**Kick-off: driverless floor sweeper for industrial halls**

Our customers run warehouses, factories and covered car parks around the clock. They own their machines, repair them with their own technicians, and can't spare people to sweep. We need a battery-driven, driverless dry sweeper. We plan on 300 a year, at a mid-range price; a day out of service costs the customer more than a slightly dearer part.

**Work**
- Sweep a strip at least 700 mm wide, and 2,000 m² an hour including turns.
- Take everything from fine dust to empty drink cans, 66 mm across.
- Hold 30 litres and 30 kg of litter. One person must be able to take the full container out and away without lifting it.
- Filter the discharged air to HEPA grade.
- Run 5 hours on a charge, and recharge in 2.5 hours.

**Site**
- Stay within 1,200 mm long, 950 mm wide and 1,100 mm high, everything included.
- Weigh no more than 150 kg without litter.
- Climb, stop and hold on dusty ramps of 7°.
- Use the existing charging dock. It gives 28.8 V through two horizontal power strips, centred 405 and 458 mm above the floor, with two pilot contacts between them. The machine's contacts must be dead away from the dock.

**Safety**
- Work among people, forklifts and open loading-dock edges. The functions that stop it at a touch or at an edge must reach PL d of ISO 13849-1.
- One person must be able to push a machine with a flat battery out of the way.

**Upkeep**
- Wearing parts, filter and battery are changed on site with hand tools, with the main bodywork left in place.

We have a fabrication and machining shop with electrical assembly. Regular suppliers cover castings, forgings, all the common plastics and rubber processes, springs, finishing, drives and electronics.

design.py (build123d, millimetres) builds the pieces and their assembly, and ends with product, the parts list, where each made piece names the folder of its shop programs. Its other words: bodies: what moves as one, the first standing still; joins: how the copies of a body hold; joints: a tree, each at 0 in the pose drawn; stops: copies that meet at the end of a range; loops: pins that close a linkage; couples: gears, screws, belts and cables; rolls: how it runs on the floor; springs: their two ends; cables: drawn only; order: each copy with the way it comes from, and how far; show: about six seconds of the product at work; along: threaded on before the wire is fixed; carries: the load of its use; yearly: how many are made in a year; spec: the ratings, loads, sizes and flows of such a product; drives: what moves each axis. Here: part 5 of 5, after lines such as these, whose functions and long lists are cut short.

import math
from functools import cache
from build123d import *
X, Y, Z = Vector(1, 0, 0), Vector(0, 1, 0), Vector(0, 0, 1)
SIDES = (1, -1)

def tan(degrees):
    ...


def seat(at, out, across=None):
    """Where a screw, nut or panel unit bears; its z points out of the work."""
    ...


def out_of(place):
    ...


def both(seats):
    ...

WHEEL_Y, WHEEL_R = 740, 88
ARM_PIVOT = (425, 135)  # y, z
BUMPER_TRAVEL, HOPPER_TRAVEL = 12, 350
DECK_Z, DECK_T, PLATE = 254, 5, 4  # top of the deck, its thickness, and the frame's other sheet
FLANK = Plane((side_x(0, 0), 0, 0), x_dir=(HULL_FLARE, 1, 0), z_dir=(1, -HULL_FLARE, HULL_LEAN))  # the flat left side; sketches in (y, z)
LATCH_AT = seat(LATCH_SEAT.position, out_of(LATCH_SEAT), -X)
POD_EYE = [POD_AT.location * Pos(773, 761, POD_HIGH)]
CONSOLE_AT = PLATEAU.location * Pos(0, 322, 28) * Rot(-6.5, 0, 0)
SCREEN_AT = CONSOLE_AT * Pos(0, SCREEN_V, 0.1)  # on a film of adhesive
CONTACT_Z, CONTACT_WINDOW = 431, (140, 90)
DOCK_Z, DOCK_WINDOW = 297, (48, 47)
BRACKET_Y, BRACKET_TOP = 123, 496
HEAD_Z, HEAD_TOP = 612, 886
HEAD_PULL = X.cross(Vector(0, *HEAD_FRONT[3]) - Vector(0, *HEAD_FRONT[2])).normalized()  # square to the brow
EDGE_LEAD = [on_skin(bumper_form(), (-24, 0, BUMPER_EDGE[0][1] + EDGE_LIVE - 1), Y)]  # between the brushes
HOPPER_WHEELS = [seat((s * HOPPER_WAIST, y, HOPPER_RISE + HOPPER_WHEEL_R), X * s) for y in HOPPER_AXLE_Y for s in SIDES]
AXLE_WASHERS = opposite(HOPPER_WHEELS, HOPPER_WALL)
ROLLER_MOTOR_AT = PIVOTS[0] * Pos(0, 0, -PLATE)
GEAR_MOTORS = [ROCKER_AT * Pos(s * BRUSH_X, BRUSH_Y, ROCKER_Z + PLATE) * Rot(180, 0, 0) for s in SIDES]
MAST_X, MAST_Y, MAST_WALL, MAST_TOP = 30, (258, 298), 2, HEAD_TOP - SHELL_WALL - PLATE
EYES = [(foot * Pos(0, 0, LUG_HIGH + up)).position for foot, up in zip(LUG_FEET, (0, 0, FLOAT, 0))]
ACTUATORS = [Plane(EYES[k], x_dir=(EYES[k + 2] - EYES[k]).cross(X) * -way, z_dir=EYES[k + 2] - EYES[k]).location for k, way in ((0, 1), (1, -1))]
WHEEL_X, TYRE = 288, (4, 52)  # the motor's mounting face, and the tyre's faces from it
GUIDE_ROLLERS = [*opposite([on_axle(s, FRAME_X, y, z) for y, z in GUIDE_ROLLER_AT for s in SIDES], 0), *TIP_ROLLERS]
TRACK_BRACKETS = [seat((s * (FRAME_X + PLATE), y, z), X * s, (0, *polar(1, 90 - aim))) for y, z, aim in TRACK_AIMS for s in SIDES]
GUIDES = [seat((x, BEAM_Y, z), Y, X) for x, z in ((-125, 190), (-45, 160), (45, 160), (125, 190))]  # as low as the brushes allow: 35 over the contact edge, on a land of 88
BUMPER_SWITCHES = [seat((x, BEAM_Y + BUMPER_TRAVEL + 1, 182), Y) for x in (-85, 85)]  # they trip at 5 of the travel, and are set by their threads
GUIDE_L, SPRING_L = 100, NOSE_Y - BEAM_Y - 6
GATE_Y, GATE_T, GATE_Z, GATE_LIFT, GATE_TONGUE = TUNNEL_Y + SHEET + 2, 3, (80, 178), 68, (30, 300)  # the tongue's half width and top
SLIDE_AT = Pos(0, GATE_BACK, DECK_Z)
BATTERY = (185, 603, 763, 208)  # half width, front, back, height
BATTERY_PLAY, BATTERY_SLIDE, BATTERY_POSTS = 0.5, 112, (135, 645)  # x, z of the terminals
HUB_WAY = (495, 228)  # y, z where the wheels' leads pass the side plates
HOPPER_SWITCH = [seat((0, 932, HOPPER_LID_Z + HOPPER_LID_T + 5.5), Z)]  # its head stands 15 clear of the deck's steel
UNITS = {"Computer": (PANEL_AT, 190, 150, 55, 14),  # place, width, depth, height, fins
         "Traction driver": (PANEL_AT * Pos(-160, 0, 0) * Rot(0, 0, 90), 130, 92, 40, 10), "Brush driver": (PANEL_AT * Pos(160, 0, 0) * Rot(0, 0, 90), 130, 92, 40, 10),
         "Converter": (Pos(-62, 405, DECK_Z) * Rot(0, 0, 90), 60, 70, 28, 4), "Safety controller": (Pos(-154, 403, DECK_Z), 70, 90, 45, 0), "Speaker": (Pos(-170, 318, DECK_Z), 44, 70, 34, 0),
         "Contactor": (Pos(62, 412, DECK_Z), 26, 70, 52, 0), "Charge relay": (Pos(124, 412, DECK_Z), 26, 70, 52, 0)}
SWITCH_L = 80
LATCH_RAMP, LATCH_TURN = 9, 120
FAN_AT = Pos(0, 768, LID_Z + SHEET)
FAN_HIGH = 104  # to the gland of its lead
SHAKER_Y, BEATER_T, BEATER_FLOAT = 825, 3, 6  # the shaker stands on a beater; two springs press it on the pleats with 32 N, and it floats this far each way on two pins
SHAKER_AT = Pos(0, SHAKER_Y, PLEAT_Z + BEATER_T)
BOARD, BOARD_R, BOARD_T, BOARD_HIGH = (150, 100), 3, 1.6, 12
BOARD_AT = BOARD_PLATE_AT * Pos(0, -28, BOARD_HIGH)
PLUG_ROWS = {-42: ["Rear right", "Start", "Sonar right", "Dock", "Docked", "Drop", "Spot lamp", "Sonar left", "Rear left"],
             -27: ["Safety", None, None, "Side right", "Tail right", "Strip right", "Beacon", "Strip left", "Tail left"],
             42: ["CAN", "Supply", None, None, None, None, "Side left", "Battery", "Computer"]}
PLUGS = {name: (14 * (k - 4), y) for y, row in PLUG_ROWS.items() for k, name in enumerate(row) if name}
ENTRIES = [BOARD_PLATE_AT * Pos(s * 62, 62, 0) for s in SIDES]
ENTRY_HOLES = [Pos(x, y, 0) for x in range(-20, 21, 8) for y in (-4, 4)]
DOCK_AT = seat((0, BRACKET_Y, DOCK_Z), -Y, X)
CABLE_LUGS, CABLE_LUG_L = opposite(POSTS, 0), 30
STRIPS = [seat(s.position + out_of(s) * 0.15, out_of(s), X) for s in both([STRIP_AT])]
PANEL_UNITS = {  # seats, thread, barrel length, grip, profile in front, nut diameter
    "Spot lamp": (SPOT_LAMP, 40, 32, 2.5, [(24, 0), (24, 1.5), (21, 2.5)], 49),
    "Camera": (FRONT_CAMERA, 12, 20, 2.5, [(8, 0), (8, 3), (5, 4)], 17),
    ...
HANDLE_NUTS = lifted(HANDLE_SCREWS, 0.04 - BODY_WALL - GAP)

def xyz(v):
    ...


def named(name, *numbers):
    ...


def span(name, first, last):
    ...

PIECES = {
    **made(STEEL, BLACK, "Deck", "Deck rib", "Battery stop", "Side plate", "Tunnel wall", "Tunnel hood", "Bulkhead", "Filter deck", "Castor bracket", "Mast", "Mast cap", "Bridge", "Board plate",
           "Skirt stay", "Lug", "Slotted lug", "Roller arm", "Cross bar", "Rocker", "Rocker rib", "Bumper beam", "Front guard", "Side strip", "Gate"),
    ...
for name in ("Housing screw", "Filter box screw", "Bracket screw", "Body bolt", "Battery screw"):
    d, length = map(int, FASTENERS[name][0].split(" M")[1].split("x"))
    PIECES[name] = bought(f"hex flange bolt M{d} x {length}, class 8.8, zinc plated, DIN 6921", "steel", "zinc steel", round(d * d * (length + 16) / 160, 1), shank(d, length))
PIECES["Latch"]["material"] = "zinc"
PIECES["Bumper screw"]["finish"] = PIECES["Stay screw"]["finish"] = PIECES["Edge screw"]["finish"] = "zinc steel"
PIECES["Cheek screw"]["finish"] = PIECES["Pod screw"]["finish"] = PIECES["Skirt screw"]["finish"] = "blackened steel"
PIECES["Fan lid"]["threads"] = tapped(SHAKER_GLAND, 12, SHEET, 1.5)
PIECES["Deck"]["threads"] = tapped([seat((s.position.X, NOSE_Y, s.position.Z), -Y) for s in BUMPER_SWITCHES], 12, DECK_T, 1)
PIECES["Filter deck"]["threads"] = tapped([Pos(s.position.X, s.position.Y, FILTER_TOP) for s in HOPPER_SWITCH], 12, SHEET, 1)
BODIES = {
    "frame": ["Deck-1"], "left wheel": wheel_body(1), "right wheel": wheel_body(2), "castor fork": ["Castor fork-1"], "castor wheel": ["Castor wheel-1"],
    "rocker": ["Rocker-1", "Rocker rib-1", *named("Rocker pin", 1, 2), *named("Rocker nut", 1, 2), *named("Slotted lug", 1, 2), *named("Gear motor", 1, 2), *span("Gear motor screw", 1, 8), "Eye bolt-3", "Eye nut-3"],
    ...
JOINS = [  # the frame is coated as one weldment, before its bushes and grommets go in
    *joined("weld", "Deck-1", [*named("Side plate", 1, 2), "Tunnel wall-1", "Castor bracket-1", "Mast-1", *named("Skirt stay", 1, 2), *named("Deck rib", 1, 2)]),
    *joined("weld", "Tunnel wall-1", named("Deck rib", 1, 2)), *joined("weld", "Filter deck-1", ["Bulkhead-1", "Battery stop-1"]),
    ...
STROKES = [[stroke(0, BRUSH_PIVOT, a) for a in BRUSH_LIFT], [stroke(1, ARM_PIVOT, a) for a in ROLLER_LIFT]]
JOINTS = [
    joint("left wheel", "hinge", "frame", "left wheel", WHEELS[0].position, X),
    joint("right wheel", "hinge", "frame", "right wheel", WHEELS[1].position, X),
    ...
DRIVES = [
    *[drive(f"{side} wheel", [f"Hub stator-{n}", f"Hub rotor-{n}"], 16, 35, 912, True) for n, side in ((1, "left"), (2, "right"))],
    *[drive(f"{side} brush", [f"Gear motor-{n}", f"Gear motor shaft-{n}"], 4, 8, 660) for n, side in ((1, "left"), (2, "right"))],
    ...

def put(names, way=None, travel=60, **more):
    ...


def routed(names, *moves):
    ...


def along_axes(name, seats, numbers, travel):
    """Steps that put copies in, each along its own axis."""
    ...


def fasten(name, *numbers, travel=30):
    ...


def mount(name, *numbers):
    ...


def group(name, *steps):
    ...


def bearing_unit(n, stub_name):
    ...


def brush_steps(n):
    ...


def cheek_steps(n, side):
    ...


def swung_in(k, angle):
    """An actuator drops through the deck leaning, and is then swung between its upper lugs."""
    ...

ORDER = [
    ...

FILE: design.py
    group("left arm", put("Pivot boss-1"), *[put(name, -X) for name in ("Thrust washer-2", "Roller arm-1", "Shield ring-1", "Thrust washer-1", "Slot shield-1")]), put("@left arm", X),
    group("right arm", put("Pivot boss-2"), *[put(name, X) for name in ("Roller arm-2", "Shield ring-2", "Slot shield-2")]), put("@right arm", -X),
    *fasten("Boss screw"), *fasten("Boss nut"), *fasten("Bar screw"),
    swung_in(1, -11), put("Eye bolt-2", X, 50), routed("Eye bolt-4", X * 45, Y * -40, Z * -200), *fasten("Eye nut", 2), routed("Eye nut-4", X * -20, Y * -40, Z * -200),
    put("Rear flap-1", -Y), put("Cross strip-2", -Y),
    put("Side flap-1", -X), put("Side strip-1", -X), put("Side flap-2", X), put("Side strip-2", X), *fasten("Flap screw"),
    put([*named("Hopper stop", 1, 2), "Mouth seal-1", "Roller hatch-1"], Y, 300), put(span("Hatch screw", 1, 4), Y), put("Proximity switch-3", Z), *fasten("Switch nut", 3, travel=80),
    *along_axes("Guide roller", GUIDE_ROLLERS, (), 40), *along_axes("Roller pin", GUIDE_ROLLERS, (), 50), *fasten("Roller pin nut"),
    group("roller", put("Roller-1"), put("Roller shell-1", Z), put("Roller shell-2", -Z), *fasten("Shell screw", travel=80)), put("@roller", -Z, 220),
    bearing_unit(1, "Drive stub-1"), put("@bearing unit 1", X, 100), bearing_unit(2, "Idler stub-1"), put("@bearing unit 2", -X, 100), *fasten("Housing screw"), *fasten("Roller screw", travel=90),
    put("Small pulley-1", X), *fasten("Small pulley screw"), put("Large pulley-1", X), *fasten("Large pulley screw"),
    put("Belt-1", in_place="wound"),  # an endless belt, which goes on together with the pulleys
    put("Belt guard-1", X), *fasten("Guard screw", travel=60),
    *[step for n, out in ((1, X), (2, -X)) for step in (put(f"Wheel carrier-{n}", out), put([f"Hub stator-{n}", f"Hub rotor-{n}", f"Tyre-{n}", f"Brake lever-{n}"], out), put(f"Wheel cap-{n}", out))],
    *fasten("Wheel screw", travel=60), *fasten("Cap screw"),
    put([*(f"{name}-1" for name in list(UNITS)[3:]), "Main fuse-1", "Fuse block-1", "Charge socket-1"], Z, 280), *fasten("Unit screw", travel=280), *fasten("Socket screw"),
    put("Isolator-1", X, 100), *fasten("Isolator screw"), routed([f"{name}-1" for name in list(UNITS)[:3]], Y * -30, Z * 450), *fasten("Panel screw", travel=70),
    group("strap", put("Battery strap-1"), put(named("Battery pad", 1, 2), -Z, 250)), put("@strap", Z, 250), *fasten("Strap screw"),
    put("Foot seal-1", Z), put(span("Foot spacer", 1, 4), Z), group("filter box", put("Filter housing-1"), put(span("Lid nut", 1, 4), Z)), put("@filter box", Z), *fasten("Filter box screw", travel=280),
    group("shaker", put("Beater-1"), put(["Shaker case-1", "Shaker weight-1"], Z, 120), *fasten("Shaker screw"), put(named("Beater grommet", 1, 2), Z, 30)),
    group("fan", put("Fan lid-1"), put(["Fan support-1", "Impeller-1"], Z), *fasten("Fan screw"), put("Cable gland-1", Z), put("Lid seal-1", -Z),
          put(named("Beater spring", 1, 2), -Z), put(named("Beater washer", 1, 2), -Z), put("@shaker", -Z), put(named("Beater pin", 1, 2), -Z, 140), *fasten("Beater nut")),
    *fasten("Lid washer"), put("@fan", Z, 150), put(span("Lid screw", 1, 4), Z),
    routed("Filter-1", Z * -215, Y * 300), group("filter clamp", put("Filter clamp-1"), put("Top seal-1", -Z)), routed("@filter clamp", Z * -70, Y * 300),
    *[routed(f"Filter screw-{n}", Z * -40, Y * 300) for n in (1, 2)],
    group("hopper", put("Hopper-1"), put("Bow-1", Y), put(named("Bow washer", 1, 2), -Y, 300), *fasten("Bow screw", travel=300),
          *along_axes("Hopper axle", HOPPER_WHEELS, (), 40), *[routed(f"{name}-{n}", out_of(s) * 40, Y * (840 - s.position.Y), Z * 400) for name in ("Axle washer", "Axle screw") for n, s in enumerate(AXLE_WASHERS, 1)],
          *[step for name in ("Hopper wheel", "Axle cap") for step in along_axes(name, HOPPER_WHEELS, (), 40)],
          group("hopper lid", put("Hopper lid-1"), put(span("Lid peg", 1, 4), Z), put("Rim seal-1", -Z)), put("@hopper lid", Z)),
    put("@hopper", Y, HOPPER_TRAVEL),
    put(["Control board-1", "Hood seal-1"], Y), *fasten("Board screw"),
    group("body", put("Body-1"), *fasten("Body insert"), *fasten("Door insert"), put(["Latch-1", "Latch lever-1"], out_of(LATCH_AT)), put("Latch plate-1", -out_of(LATCH_AT), 50), put("Latch nut-1", -out_of(LATCH_AT), 50),
          *[routed(f"Body clamp-{n}", Z * 20, X * -s * 70, Z * -200) for n, s in enumerate(SIDES, 1)], *fasten("Clamp screw"),
          group("handle", put("Handle-1"), *along_axes("Handle nut", HANDLE_NUTS, (), 20), *fasten("Pod insert")), put("@handle", (0, 0.5, 1), 300), *fasten("Handle screw"),
          put("Fender left-1", X), put("Fender right-1", -X), *fasten("Fender screw"),
          *[step for n, side in ((1, "left"), (2, "right")) for step in (group(f"{side} pod", put(f"Pod {side}-1"), *mount("Side sensor", n)), put(f"@{side} pod", X * SIDES[n - 1]))],
          *fasten("Pod screw"), *mount("Tail lamp"), *mount("Rear sonar"), *mount("Brake switch"), put("Side door-1", FLANK.z_dir), put("Door screw-1", FLANK.z_dir),
          *[step for n in range(1, 5) for step in (group(f"bracket {n}", put(f"Cover bracket-{n}"), *fasten("Cover clinch nut", n, travel=8)), put(f"@bracket {n}", Z))], *fasten("Foot screw")),
    put("@body", Z, 800), *fasten("Body bolt", travel=600), *fasten("Back screw"),
    *[step for n, s in enumerate(TRACK_BRACKETS, 1) for step in (group(f"track sensor {n}", put(f"Track bracket-{n}"), *mount("Track sensor", n)), put(f"@track sensor {n}", out_of(s), 120))],
    *fasten("Track screw"), routed("Battery-1", Y * -BATTERY_SLIDE, Z * 480), put("Battery clamp-1", Z, 480), *fasten("Battery screw", travel=480),
    *[step for n, side in ((1, "left"), (2, "right")) for step in (
        group(f"{side} skirt", put(f"Skirt {side}-1"), put(named("Skirt nut", 2 * n - 1, 2 * n), Z)), put(f"@{side} skirt", X * SIDES[n - 1], 100))],
    *fasten("Skirt screw"), *fasten("Stay screw"),
    *[group(f"power contact {n}", put(f"Power contact-{n}"), put(f"Contact post-{n}", Y)) for n in (1, 2)],
    group("contacts", put("Contact carrier-1"), put("@power contact 1", -Y), put("@power contact 2", -Y), put(named("Pilot contact", 1, 2), -Y), *fasten("Contact screw"), put("Column bracket-1", Y),
          *fasten("Carrier screw"), put(named("Cable lug", 1, 2), Y), put(named("Lug washer", 1, 2), Y), *fasten("Lug screw"), put(["Dock receiver-1", "Floor sensor-1"], -Y), *fasten("Dock screw")),
    put("@contacts", -Y), *fasten("Bracket screw"),
    group("bumper", put("Bumper-1"), put("Contact edge-1", -Y, 200), *fasten("Edge screw")), put("@bumper", -Y, 300), *fasten("Bumper screw"),
    put("Column-1", -Y, 100), *fasten("Column screw"), *cheek_steps(1, "left"), *cheek_steps(2, "right"), *fasten("Cheek screw"), *fasten("Cheek top screw"),
    group("head", put("Head insert-1"), *mount("Spot lamp"), *mount("Camera"), put("Head-1", HEAD_PULL, 150)), put("@head", HEAD_PULL, 250), *fasten("Recess screw"),
    put("Lidar pedestal-1", Z), *fasten("Pedestal screw"), *fasten("Lidar pin"), put(["Lidar base-1", "Lidar window-1", "Lidar cap-1"], Z), *fasten("Lidar screw"),
    routed("Electronics hood-1", Y * 55, Z * 300), *fasten("Hood screw"),
    group("cover", put("Top cover-1"), *mount("Beacon"), group("console", put("Console-1"), put("Screen-1", out_of(CONSOLE_AT)), *mount("Stop button"), *mount("Button")), put("@console", Z)),
    routed("@cover", (0, -15, 60), Z * 200), *fasten("Cover screw"), *brush_steps(1), *brush_steps(2)]


def cable(d, *corners, finish="black rubber", first="frame", moving=0):
    """A lead through corners, each rounded to over three diameters; its first points ride on a moving body."""
    points = [Vector(c) for c in corners]
    ways = [(b - a).normalized() for a, b in zip(points, points[1:])]
    through = [(0, points[0], ways[0])]
    for k, (p, a, b) in enumerate(zip(points[1:], ways, ways[1:]), 1):
        leg = 3.2 * d * tan(a.get_angle(b) / 2)
        through += [(k, p - a * leg, a), (k, p + b * leg, b)]
    through.append((len(ways), points[-1], ways[-1]))
    return {"d": d, "finish": finish, "through": [[first if k < moving else "frame", xyz(p), xyz(way)] for k, p, way in through]}


def behind(place, depth, lead=14):
    """The first two points of a lead that leaves the back of a unit."""
    return [(place * Pos(0, 0, -z)).position for z in (depth, depth + lead)]


def unit_lead(name, k=0):
    seats, _, depth, *_ = PANEL_UNITS[name]
    return behind(seats[k], depth)


GREY, RED = "grey rubber", "red rubber"
UNDER_PLATE, BEFORE_PLATE = 545, 268  # z and y of the loom's way round the board plate


def signal(plug, *corners, **more):
    """A thin lead through its hole in a split grommet, to its plug on the control board."""
    (x, y), order = PLUGS[plug], sorted(PLUGS, key=PLUGS.get)
    half = len(order) // 2 + 1
    k = order.index(plug)
    way = (ENTRIES[k < half] * ENTRY_HOLES[k % half]).position
    p = (BOARD_AT * Pos(x, y, BOARD_T)).position
    front, layer = BEFORE_PLATE - 8 * (k % half % 2), p.Y + 36 - 6 * list(PLUG_ROWS).index(y)
    last = Vector(corners[-1])
    approach = [(way.X, 330, UNDER_PLATE)] * (last.Y > MAST_Y[1]) + [(way.X, front, UNDER_PLATE if last.Y > MAST_Y[1] or last.Z < way.Z else way.Z + 40)]
    return cable(3.5, *corners, *approach, (way.X, front, way.Z), (way.X, layer, way.Z), (p.X, layer, p.Z), p, finish=GREY, **more)


PORT_Z = {"driver": (479, 609), "computer": (469, 619)}  # the undersides and tops of the units on the panel


def to_port(x, y, low, unit="driver"):
    """The last points of a lead that rises into the underside of a unit on the panel."""
    return [(x, y, low), (x, y, PORT_Z[unit][0])]


def to_top(x, y, high, unit="driver"):
    return [(x, y, high), (x, y, PORT_Z[unit][1])]


def round_panel(s, x, z):
    """The way forward beside the battery and round the panel's end."""
    return [(s * x, 500, z), (s * x, 410, z)]


def over(start, end, z):
    """A lead that rises from the top of one unit, and comes down on another."""
    return [start, (*start[:2], z), (*end[:2], z), end]


def to_safety(x, y, *corners, **more):
    return cable(3.5, *corners, (x, y, corners[-1][2]), (x, y, DECK_Z + UNITS["Safety controller"][3]), finish=GREY, **more)


def through_side(s, x, dy=0, dz=0):
    """From outside a side plate, through its grommet and up through the deck's."""
    y, z = HUB_WAY[0] + dy, HUB_WAY[1] + dz
    return [(s * x, y, z), (s * (180 + dz), y, z), (s * (180 + dz), y, 330 + 3 * dz)]


def hub_lead(s):
    z = HUB_WAY[1]
    return [*[(s * x, v, w) for x, v, w in ((WHEEL_X - 3, WHEEL_Y, WHEEL_R), (264, WHEEL_Y, WHEEL_R), (261, 658, WHEEL_R), (261, 658, z), (261, 610, z), (277, 560, z))], *through_side(s, 277)]


def track_lead(k):
    """From a track sensor to the safety controller; the left ones cross behind the gate's slide."""
    s, rear = SIDES[k % 2], k > 1
    way = [(s * 259, 800, 136), (s * 259, 668, 136), (s * 259, 668, 238), (s * 262, 612, 238), (s * 286, 560, 233), *through_side(s, 286, 0, 5)] if rear else [(s * 272, 455, 228), *through_side(s, 272, -5, 0)]
    z = way[-1][2]
    across = [(140, 530, z + 32), (-120, 530, z + 32)] if s > 0 else [(-165, 470, z + 10)]
    return to_safety(-122 - 7 * k, 443, *unit_lead("Track sensor", k), *way, *across)


def bumper_lead(k):
    """From a bumper switch, ahead of the rocker, to the underside of a grommet."""
    end = (BUMPER_SWITCHES[k] * Pos(0, 0, SWITCH_L)).position
    return [end, end + Y * 14, (end.X, end.Y + 14, 226), (end.X, 215, 226)]


def actuator_lead(k):
    p = (ACTUATORS[k] * Pos(-38, 0, 32)).position
    return [p + X * 21, p + X * 60]


def from_back(s, x, z):
    """The way from the body's back, beside the filter housing and the battery."""
    return [(s * 200, 919, z), (s * x, 886, z), (s * x, 640, z)]


# Supply rails; the power button on the console switches the battery's own output on and off, and the battery lets the computer shut down first
#   25.6 V, 80 A: battery, main fuse, isolator, contactor, then brush and traction driver; 10 mm2, back to the battery's minus
#   28.8 V, 38 A: dock, power contacts, both poles of the charge relay, the battery's charging port. The dock feeds the relay's coil through the pilot contacts,
#     so off the dock all four contacts are dead, and a flat battery charges too. The socket behind the side door takes a hand charger to the same port, past isolator and fuses
#   25.6 V, 5 A: from ahead of the contactor through the fuse block to the brake switch, the safety controller, which feeds floor and track sensors, and the control board, which feeds the lamps
#   12 V, 10 A: from the fuse block through the converter to the computer, which feeds lidar, screen, camera and speaker, and stays on at a stop
#   5 V and 3.3 V, 0.4 A: the control board's regulators, for its logic, the sonars, the side and drop sensors and the dock receiver
# Traction driver: both hub motors (30 A peak) with their Hall sensors, encoders and brakes, one lead each; while the brake switch is held, the brakes open.
#   The levers behind the wheels open them without power and keep them open; their contacts, in the same leads, bar driving meanwhile
# Brush driver: roller motor (20 A peak), side brush motors (6 A), both actuators (3 A), the gate's slide (1 A), the fan (8 A) and the shaker (2.5 A)
# Safety controller: stop button, both bumper switches, hopper switch, floor sensor and four track sensors on two channels each, the contact edge with its end resistor,
#   and both wheels' encoders, passed on by the traction driver. The stop button or a broken lead opens the contactor, whose mirror contact it reads, and the traction driver's
#   safe torque off: that cuts all drives, and the wheels' brakes fall in. Bumper, edge or a missing floor set the safe torque off alone. Once the wheels stand, the computer's
#   restart line frees them in the safe direction only, away from what tripped, at 0.2 m/s and for 300 mm at most; the other way or more speed stops them again.
#   Backward it never allows more than 0.3 m/s
# Control board: sonars, side and drop sensors, dock receiver, start button, charge relay's auxiliary contact, the safety controller's state; CAN to drivers, battery and computer
# A thin lead holds all the cores of its unit. The chassis's leads lie inside the body's floor opening; those of body, cheeks, head and cover are plugged in before the hood goes on
# The leads are tied to mast and decks, with a loop for the top cover and the bumper; ties and loops are left out
CHARGE_LEADS = [(131, 404, 100, RED), (117, 392, 80, "black rubber")]  # x and y on the charge relay, x on the battery
CABLES = [
    cable(7, (BATTERY_POSTS[0], BATTERY[1] - 10, BATTERY_POSTS[1]), (BATTERY_POSTS[0], 545, BATTERY_POSTS[1]), (224, 565, 610), (224, 608, 560), (224, 608, 486), finish=RED),
    cable(7, (224, 572, 486), (224, 572, 535), (218, 520, 535), (218, 520, 395), (174, 390, 395), (174, 390, 359), finish=RED),
    cable(7, *over((174, 358, 359), (62, 390, 306), 430), finish=RED),
    cable(7, (62, 432, 306), (62, 432, 400), *to_port(124, 466, 435), finish=RED),
    cable(7, *over((128, 452, PORT_Z["driver"][1]), (-128, 452, PORT_Z["driver"][1]), 645), finish=RED),
    cable(7, *over((128, 468, PORT_Z["driver"][1]), (-128, 468, PORT_Z["driver"][1]), 645)),
    cable(7, (-BATTERY_POSTS[0], BATTERY[1] - 10, BATTERY_POSTS[1]), (-BATTERY_POSTS[0], 540, BATTERY_POSTS[1]), *to_top(-150, 466, 655)),
    *[cable(7, p, p + X * 32, (p.X + 32, 200, p.Z), (x, 250, p.Z), (x, y, p.Z), (x, y, 306), finish=finish)
      for p, (x, y, _, finish) in zip([(lug * Pos(CABLE_LUG_L, 0, 4.5)).position for lug in CABLE_LUGS], CHARGE_LEADS)],
    *[cable(7, (x, 432, 306), (x, 432, 375), (u, 540, 400), (u, 540, 595), (u, BATTERY[1], 595), finish=finish) for x, _, u, finish in CHARGE_LEADS],
    *[cable(5, (170, 443, z), (x, 443, z), (x, 443, 306), finish=finish) for z, (x, *_, finish) in zip((328, 340), CHARGE_LEADS)],
    *[cable(3.5, (s * 22, 126, CONTACT_Z), (s * 22, y, CONTACT_Z), (x, 225, CONTACT_Z), (x, 300, z), (x, 377, z), finish=GREY) for s, x, y, z in ((1, 133, 165, 290), (-1, 124, 182, 275))],
    cable(6, *hub_lead(1), (120, 550, 340), (-110, 550, 340), *to_port(-150, 466, 410)),
    cable(6, *hub_lead(-1), *to_port(-180, 466, 410)),
    cable(6, *behind(ROLLER_MOTOR_AT, 110, 30), (110, ARM_PIVOT[0], 215), (110, 335, 215), (110, 335, 375), (148, 380, 375), *to_port(148, 450, 375)),
    cable(5, *behind(GEAR_MOTORS[0], 125, 100), *to_port(200, 450, 410), first="rocker", moving=1),
    cable(5, *behind(GEAR_MOTORS[1], 125, 110), (-150, 418, 418), (150, 418, 418), *to_port(186, 450, 418), first="rocker", moving=1),
    cable(4, *actuator_lead(0), (100, 300, 395), (152, 330, 395), *to_port(160, 450, 395), first="brush actuator", moving=1),
    cable(4, *actuator_lead(1), (90, 420, 360), *to_port(172, 450, 362), first="roller actuator", moving=1),
    cable(4, (SLIDE_AT * Pos(14, 29, 165)).position, (60, 500, 419), *to_port(160, 466, 425)),
    cable(5, (0, FAN_AT.position.Y, FAN_AT.position.Z + FAN_HIGH), (0, FAN_AT.position.Y, 840), (170, 720, 828), (205, 660, 780), (205, 500, 680), *to_top(195, 460, 660)),
    cable(4, *behind(SHAKER_AT * seat((0, 0, 30), X), 35, 45), (-80, SHAKER_Y, 688), (-80, 765, 688), (-175, 765, 688), (-175, 765, 760), (-200, 670, 760), (-200, 460, 690), *to_top(180, 460, 690)),
    cable(4, (56, 380, 306), (56, 380, 525), *round_panel(-1, 214, 525)[::-1], (-224, 566, 525), (-224, 566, 486), finish=RED),
    cable(4, (-224, 614, 486), (-224, 614, 520), (-214, 590, 650), (-200, 490, 650), *to_top(-195, 466, 650)),
    cable(4, (-230, 578, 486), (-230, 578, 535), *round_panel(-1, 214, 535), (-85, 400, 440), (-85, 400, 282), finish=RED),
    cable(4, (-45, 425, 282), (-45, 425, 400), *to_port(-45, 445, 440, "computer"), finish=RED),
    cable(3, (-170, 318, 288), (-170, 318, 440), *to_port(-70, 445, 440, "computer")),
    cable(3, (135, 450, PORT_Z["driver"][0]), (135, 450, 455), *to_port(-135, 450, 455)),
    cable(6, (0, 245, HEAD_TOP + 18.5), (0, 245, 795), (150, 290, 770), (150, 400, 700), *to_top(60, 436, 680, "computer")),
    cable(3.5, *unit_lead("Camera"), (-100, 245, 770), (-150, 290, 760), (-150, 400, 700), *to_top(-60, 436, 680, "computer")),
    cable(5, *behind(SCREEN_AT, 14, 50), (20, 600, 800), *to_top(20, 436, 730, "computer")),
    cable(3.5, *unit_lead("Button"), (-130, 580, 800), (-30, 560, 610), (-30, BATTERY[1], 610), finish=GREY),
    cable(3.5, *unit_lead("Brake switch"), *from_back(-1, 238, 560), (-230, 602, 560), (-230, 602, 486), finish=RED),
    cable(3.5, *unit_lead("Brake switch"), (-30, 919, 575), *from_back(-1, 238, 575), (-222, 460, 575), (-206, 460, 575), finish=GREY),
    to_safety(-180, 400, (-218, 578, 486), (-218, 578, 515), *round_panel(-1, 214, 515)),
    to_safety(-130, 385, *unit_lead("Stop button"), (-130, 420, 720)),
    to_safety(-180, 368, *bumper_lead(0), (-85, 215, 330)),
    to_safety(-170, 368, *bumper_lead(1), (85, 215, 445), (-100, 190, 445), (-140, 260, 445)),
    to_safety(-160, 368, EDGE_LEAD[0].position, (-24, 120, 140), (-6, 138, 180), (-6, 138, 212), (-6, 185, 212), (-78, 215, 225), (-78, 215, 340), first="bumper", moving=2),
    to_safety(-170, 425, (HOPPER_SWITCH[0] * Pos(0, 0, SWITCH_L)).position, (0, 932, 535), (-40, 920, 535), *from_back(-1, 230, 535), *round_panel(-1, 221, 545)),
    to_safety(-150, 368, *behind(DOCK_AT * Pos(0, 12, 0), 28), (-60, 172, 320), (-110, 300, 325)),
    *[track_lead(k) for k in range(4)],
    cable(3.5, (-119, 432, 292), (49, 432, 292), finish=GREY),
    *[cable(3.5, (x, 432, 299), (x, 432, 430), *to_port(x, 450, 455), finish=GREY) for x in (-156, -164)],  # safe torque off, and the encoders
    to_safety(-126, 420, (-85, 436, PORT_Z["computer"][0]), (-85, 436, 400)),  # the restart line
    *[signal(f"Sonar {side}", *unit_lead("Sonar", k), (s * 165, 195, 380), (s * 150, 250, 490)) for k, s, side in ((0, 1, "left"), (1, -1, "right"))],
    *[signal(f"Strip {side}", *behind(STRIPS[k], 9, 25), (s * 95, 240, 715), (55, 240, 715)) for k, s, side in ((0, 1, "left"), (1, -1, "right"))],
    *[signal(f"Tail {side}", *unit_lead("Tail lamp", k), (s * 212, 912, 520), (s * 238, 884, 520), (s * 238, 640, 520), *round_panel(s, 228, 565)) for k, s, side in ((0, 1, "left"), (1, -1, "right"))],
    *[signal(f"Rear {side}", *unit_lead("Rear sonar", k), (s * 140, 921, 492), *from_back(s, 232, 492)[:2], (s * 232, 760, 500), (s * 240, 640, 505), *round_panel(s, 234, 555)) for k, s, side in ((0, 1, "left"), (1, -1, "right"))],
    *[signal(f"Side {side}", *behind(place, 9, 70), (s * 208, 640, 770), (s * 208, 470, 720), (s * 140, 390, 600)) for place, s, side in zip(both(POD_EYE), SIDES, ("left", "right"))],
    signal("Drop", *unit_lead("Drop sensor"), (4, 185, 226), (78, 215, 226), (78, 215, 480), (-50, 215, 510), first="bumper", moving=1),
    signal("Dock", (0, BRACKET_Y, DOCK_Z - 11), (0, 150, DOCK_Z - 11), (-40, 160, DOCK_Z - 5), (-60, 160, 380), (-70, 240, 470)),
    signal("Docked", (124, 412, 306), (124, 412, 500)),
    signal("Spot lamp", *unit_lead("Spot lamp"), (60, 240, 690)),
    signal("Computer", (70, 427, 475), (70, 400, 475)),
    signal("Battery", (0, BATTERY[1], 610), (0, 560, 610), (0, 500, 660), (0, 410, 660), (0, 400, 570)),
    signal("Beacon", *unit_lead("Beacon"), (80, 410, 700), (80, 400, 560)),
    signal("Start", *unit_lead("Button", 1), (-150, 640, 830), (-90, 410, 700), (-90, 400, 570)),
    signal("Safety", (-140, 410, 299), (-140, 410, 500)),
    signal("Supply", (-218, 590, 486), (-218, 590, 550), *round_panel(-1, 214, 552)),
    signal("CAN", (-145, 442, 485), (-145, 405, 485))]

product = {
    "name": "CenoBots S5 autonomous industrial sweeper",
    "yearly": 300,
    "pieces": PIECES,
    "bodies": BODIES,
    "joins": JOINS,
    "joints": JOINTS,
    "stops": [{"joint": "bumper", "at": 0, "between": ["Guide rod-1", "Guide bush-1"]}, {"joint": "bumper", "at": BUMPER_TRAVEL, "between": ["Front guard-1", "Guide bush-1"]},
              {"joint": "hopper", "at": 0, "between": ["Hopper-1", "Hopper stop-1"]}],
    # the brushes' weight keeps each lower pin at the end of its slot, and their floating is left out
    "loops": [{"between": ["brush actuator rod", "rocker"], "at": xyz(EYES[2]), "axis": xyz(X)}, {"between": ["roller actuator rod", "roller arms"], "at": xyz(EYES[3]), "axis": xyz(X)}],
    "couples": [{"follows": "roller motor", "drive": "roller", "between": ["Small pulley-1", "Large pulley-1"], "belt": "Belt-1"}],
    "rolls": {"along": xyz(-Y), "wheels": [["left wheel", "Tyre-1"], ["right wheel", "Tyre-2"], ["castor wheel", "Castor wheel-1"]]},
    "springs": [{"copy": f"Bumper spring-{n + 1}", "from": ["bumper", xyz(s.position)], "to": ["frame", xyz(s.position + Y * SPRING_L)]} for n, s in enumerate(GUIDES)],
    "drives": DRIVES,
    "cables": CABLES,
    "order": ORDER,
    "show": [{"move": {"brush stroke": STROKES[0][0], "roller stroke": STROKES[1][1]}, "seconds": 0.8},
             {"move": {"brush stroke": 0, "roller stroke": 0, "fan": 720}, "light": True, "seconds": 0.8},
             {"move": {"roll": 600, "left brush": -720, "right brush": 720, "roller": -2160, "fan": 3600}, "seconds": 2.4, "steady": True},
             {"move": {"gate": GATE_LIFT, "roller stroke": STROKES[1][1]}, "seconds": 0.5},
             {"move": {"roll": 700, "left brush": -840, "right brush": 840}, "seconds": 0.5, "steady": True},
             {"move": {"gate": 0, "roller stroke": 0}, "seconds": 0.5},
             {"move": {"shaker": 1440, "bumper": BUMPER_TRAVEL}, "seconds": 0.4},
             {"move": {"bumper": 0, "latch": LATCH_TURN}, "seconds": 0.4},
             {"move": {"hopper": 250}, "seconds": 0.8},
             {"move": {"hopper": 0}, "seconds": 0.6},
             {"move": {"latch": 0}, "seconds": 0.3}],
    "carries": [{"on": ["Hopper-1"], "newtons": 300}],
    "spec": {"size": [1030, 820, 990], "grams": 130000, "volts": 25.6, "watts": 330, "run_hours": 5}}
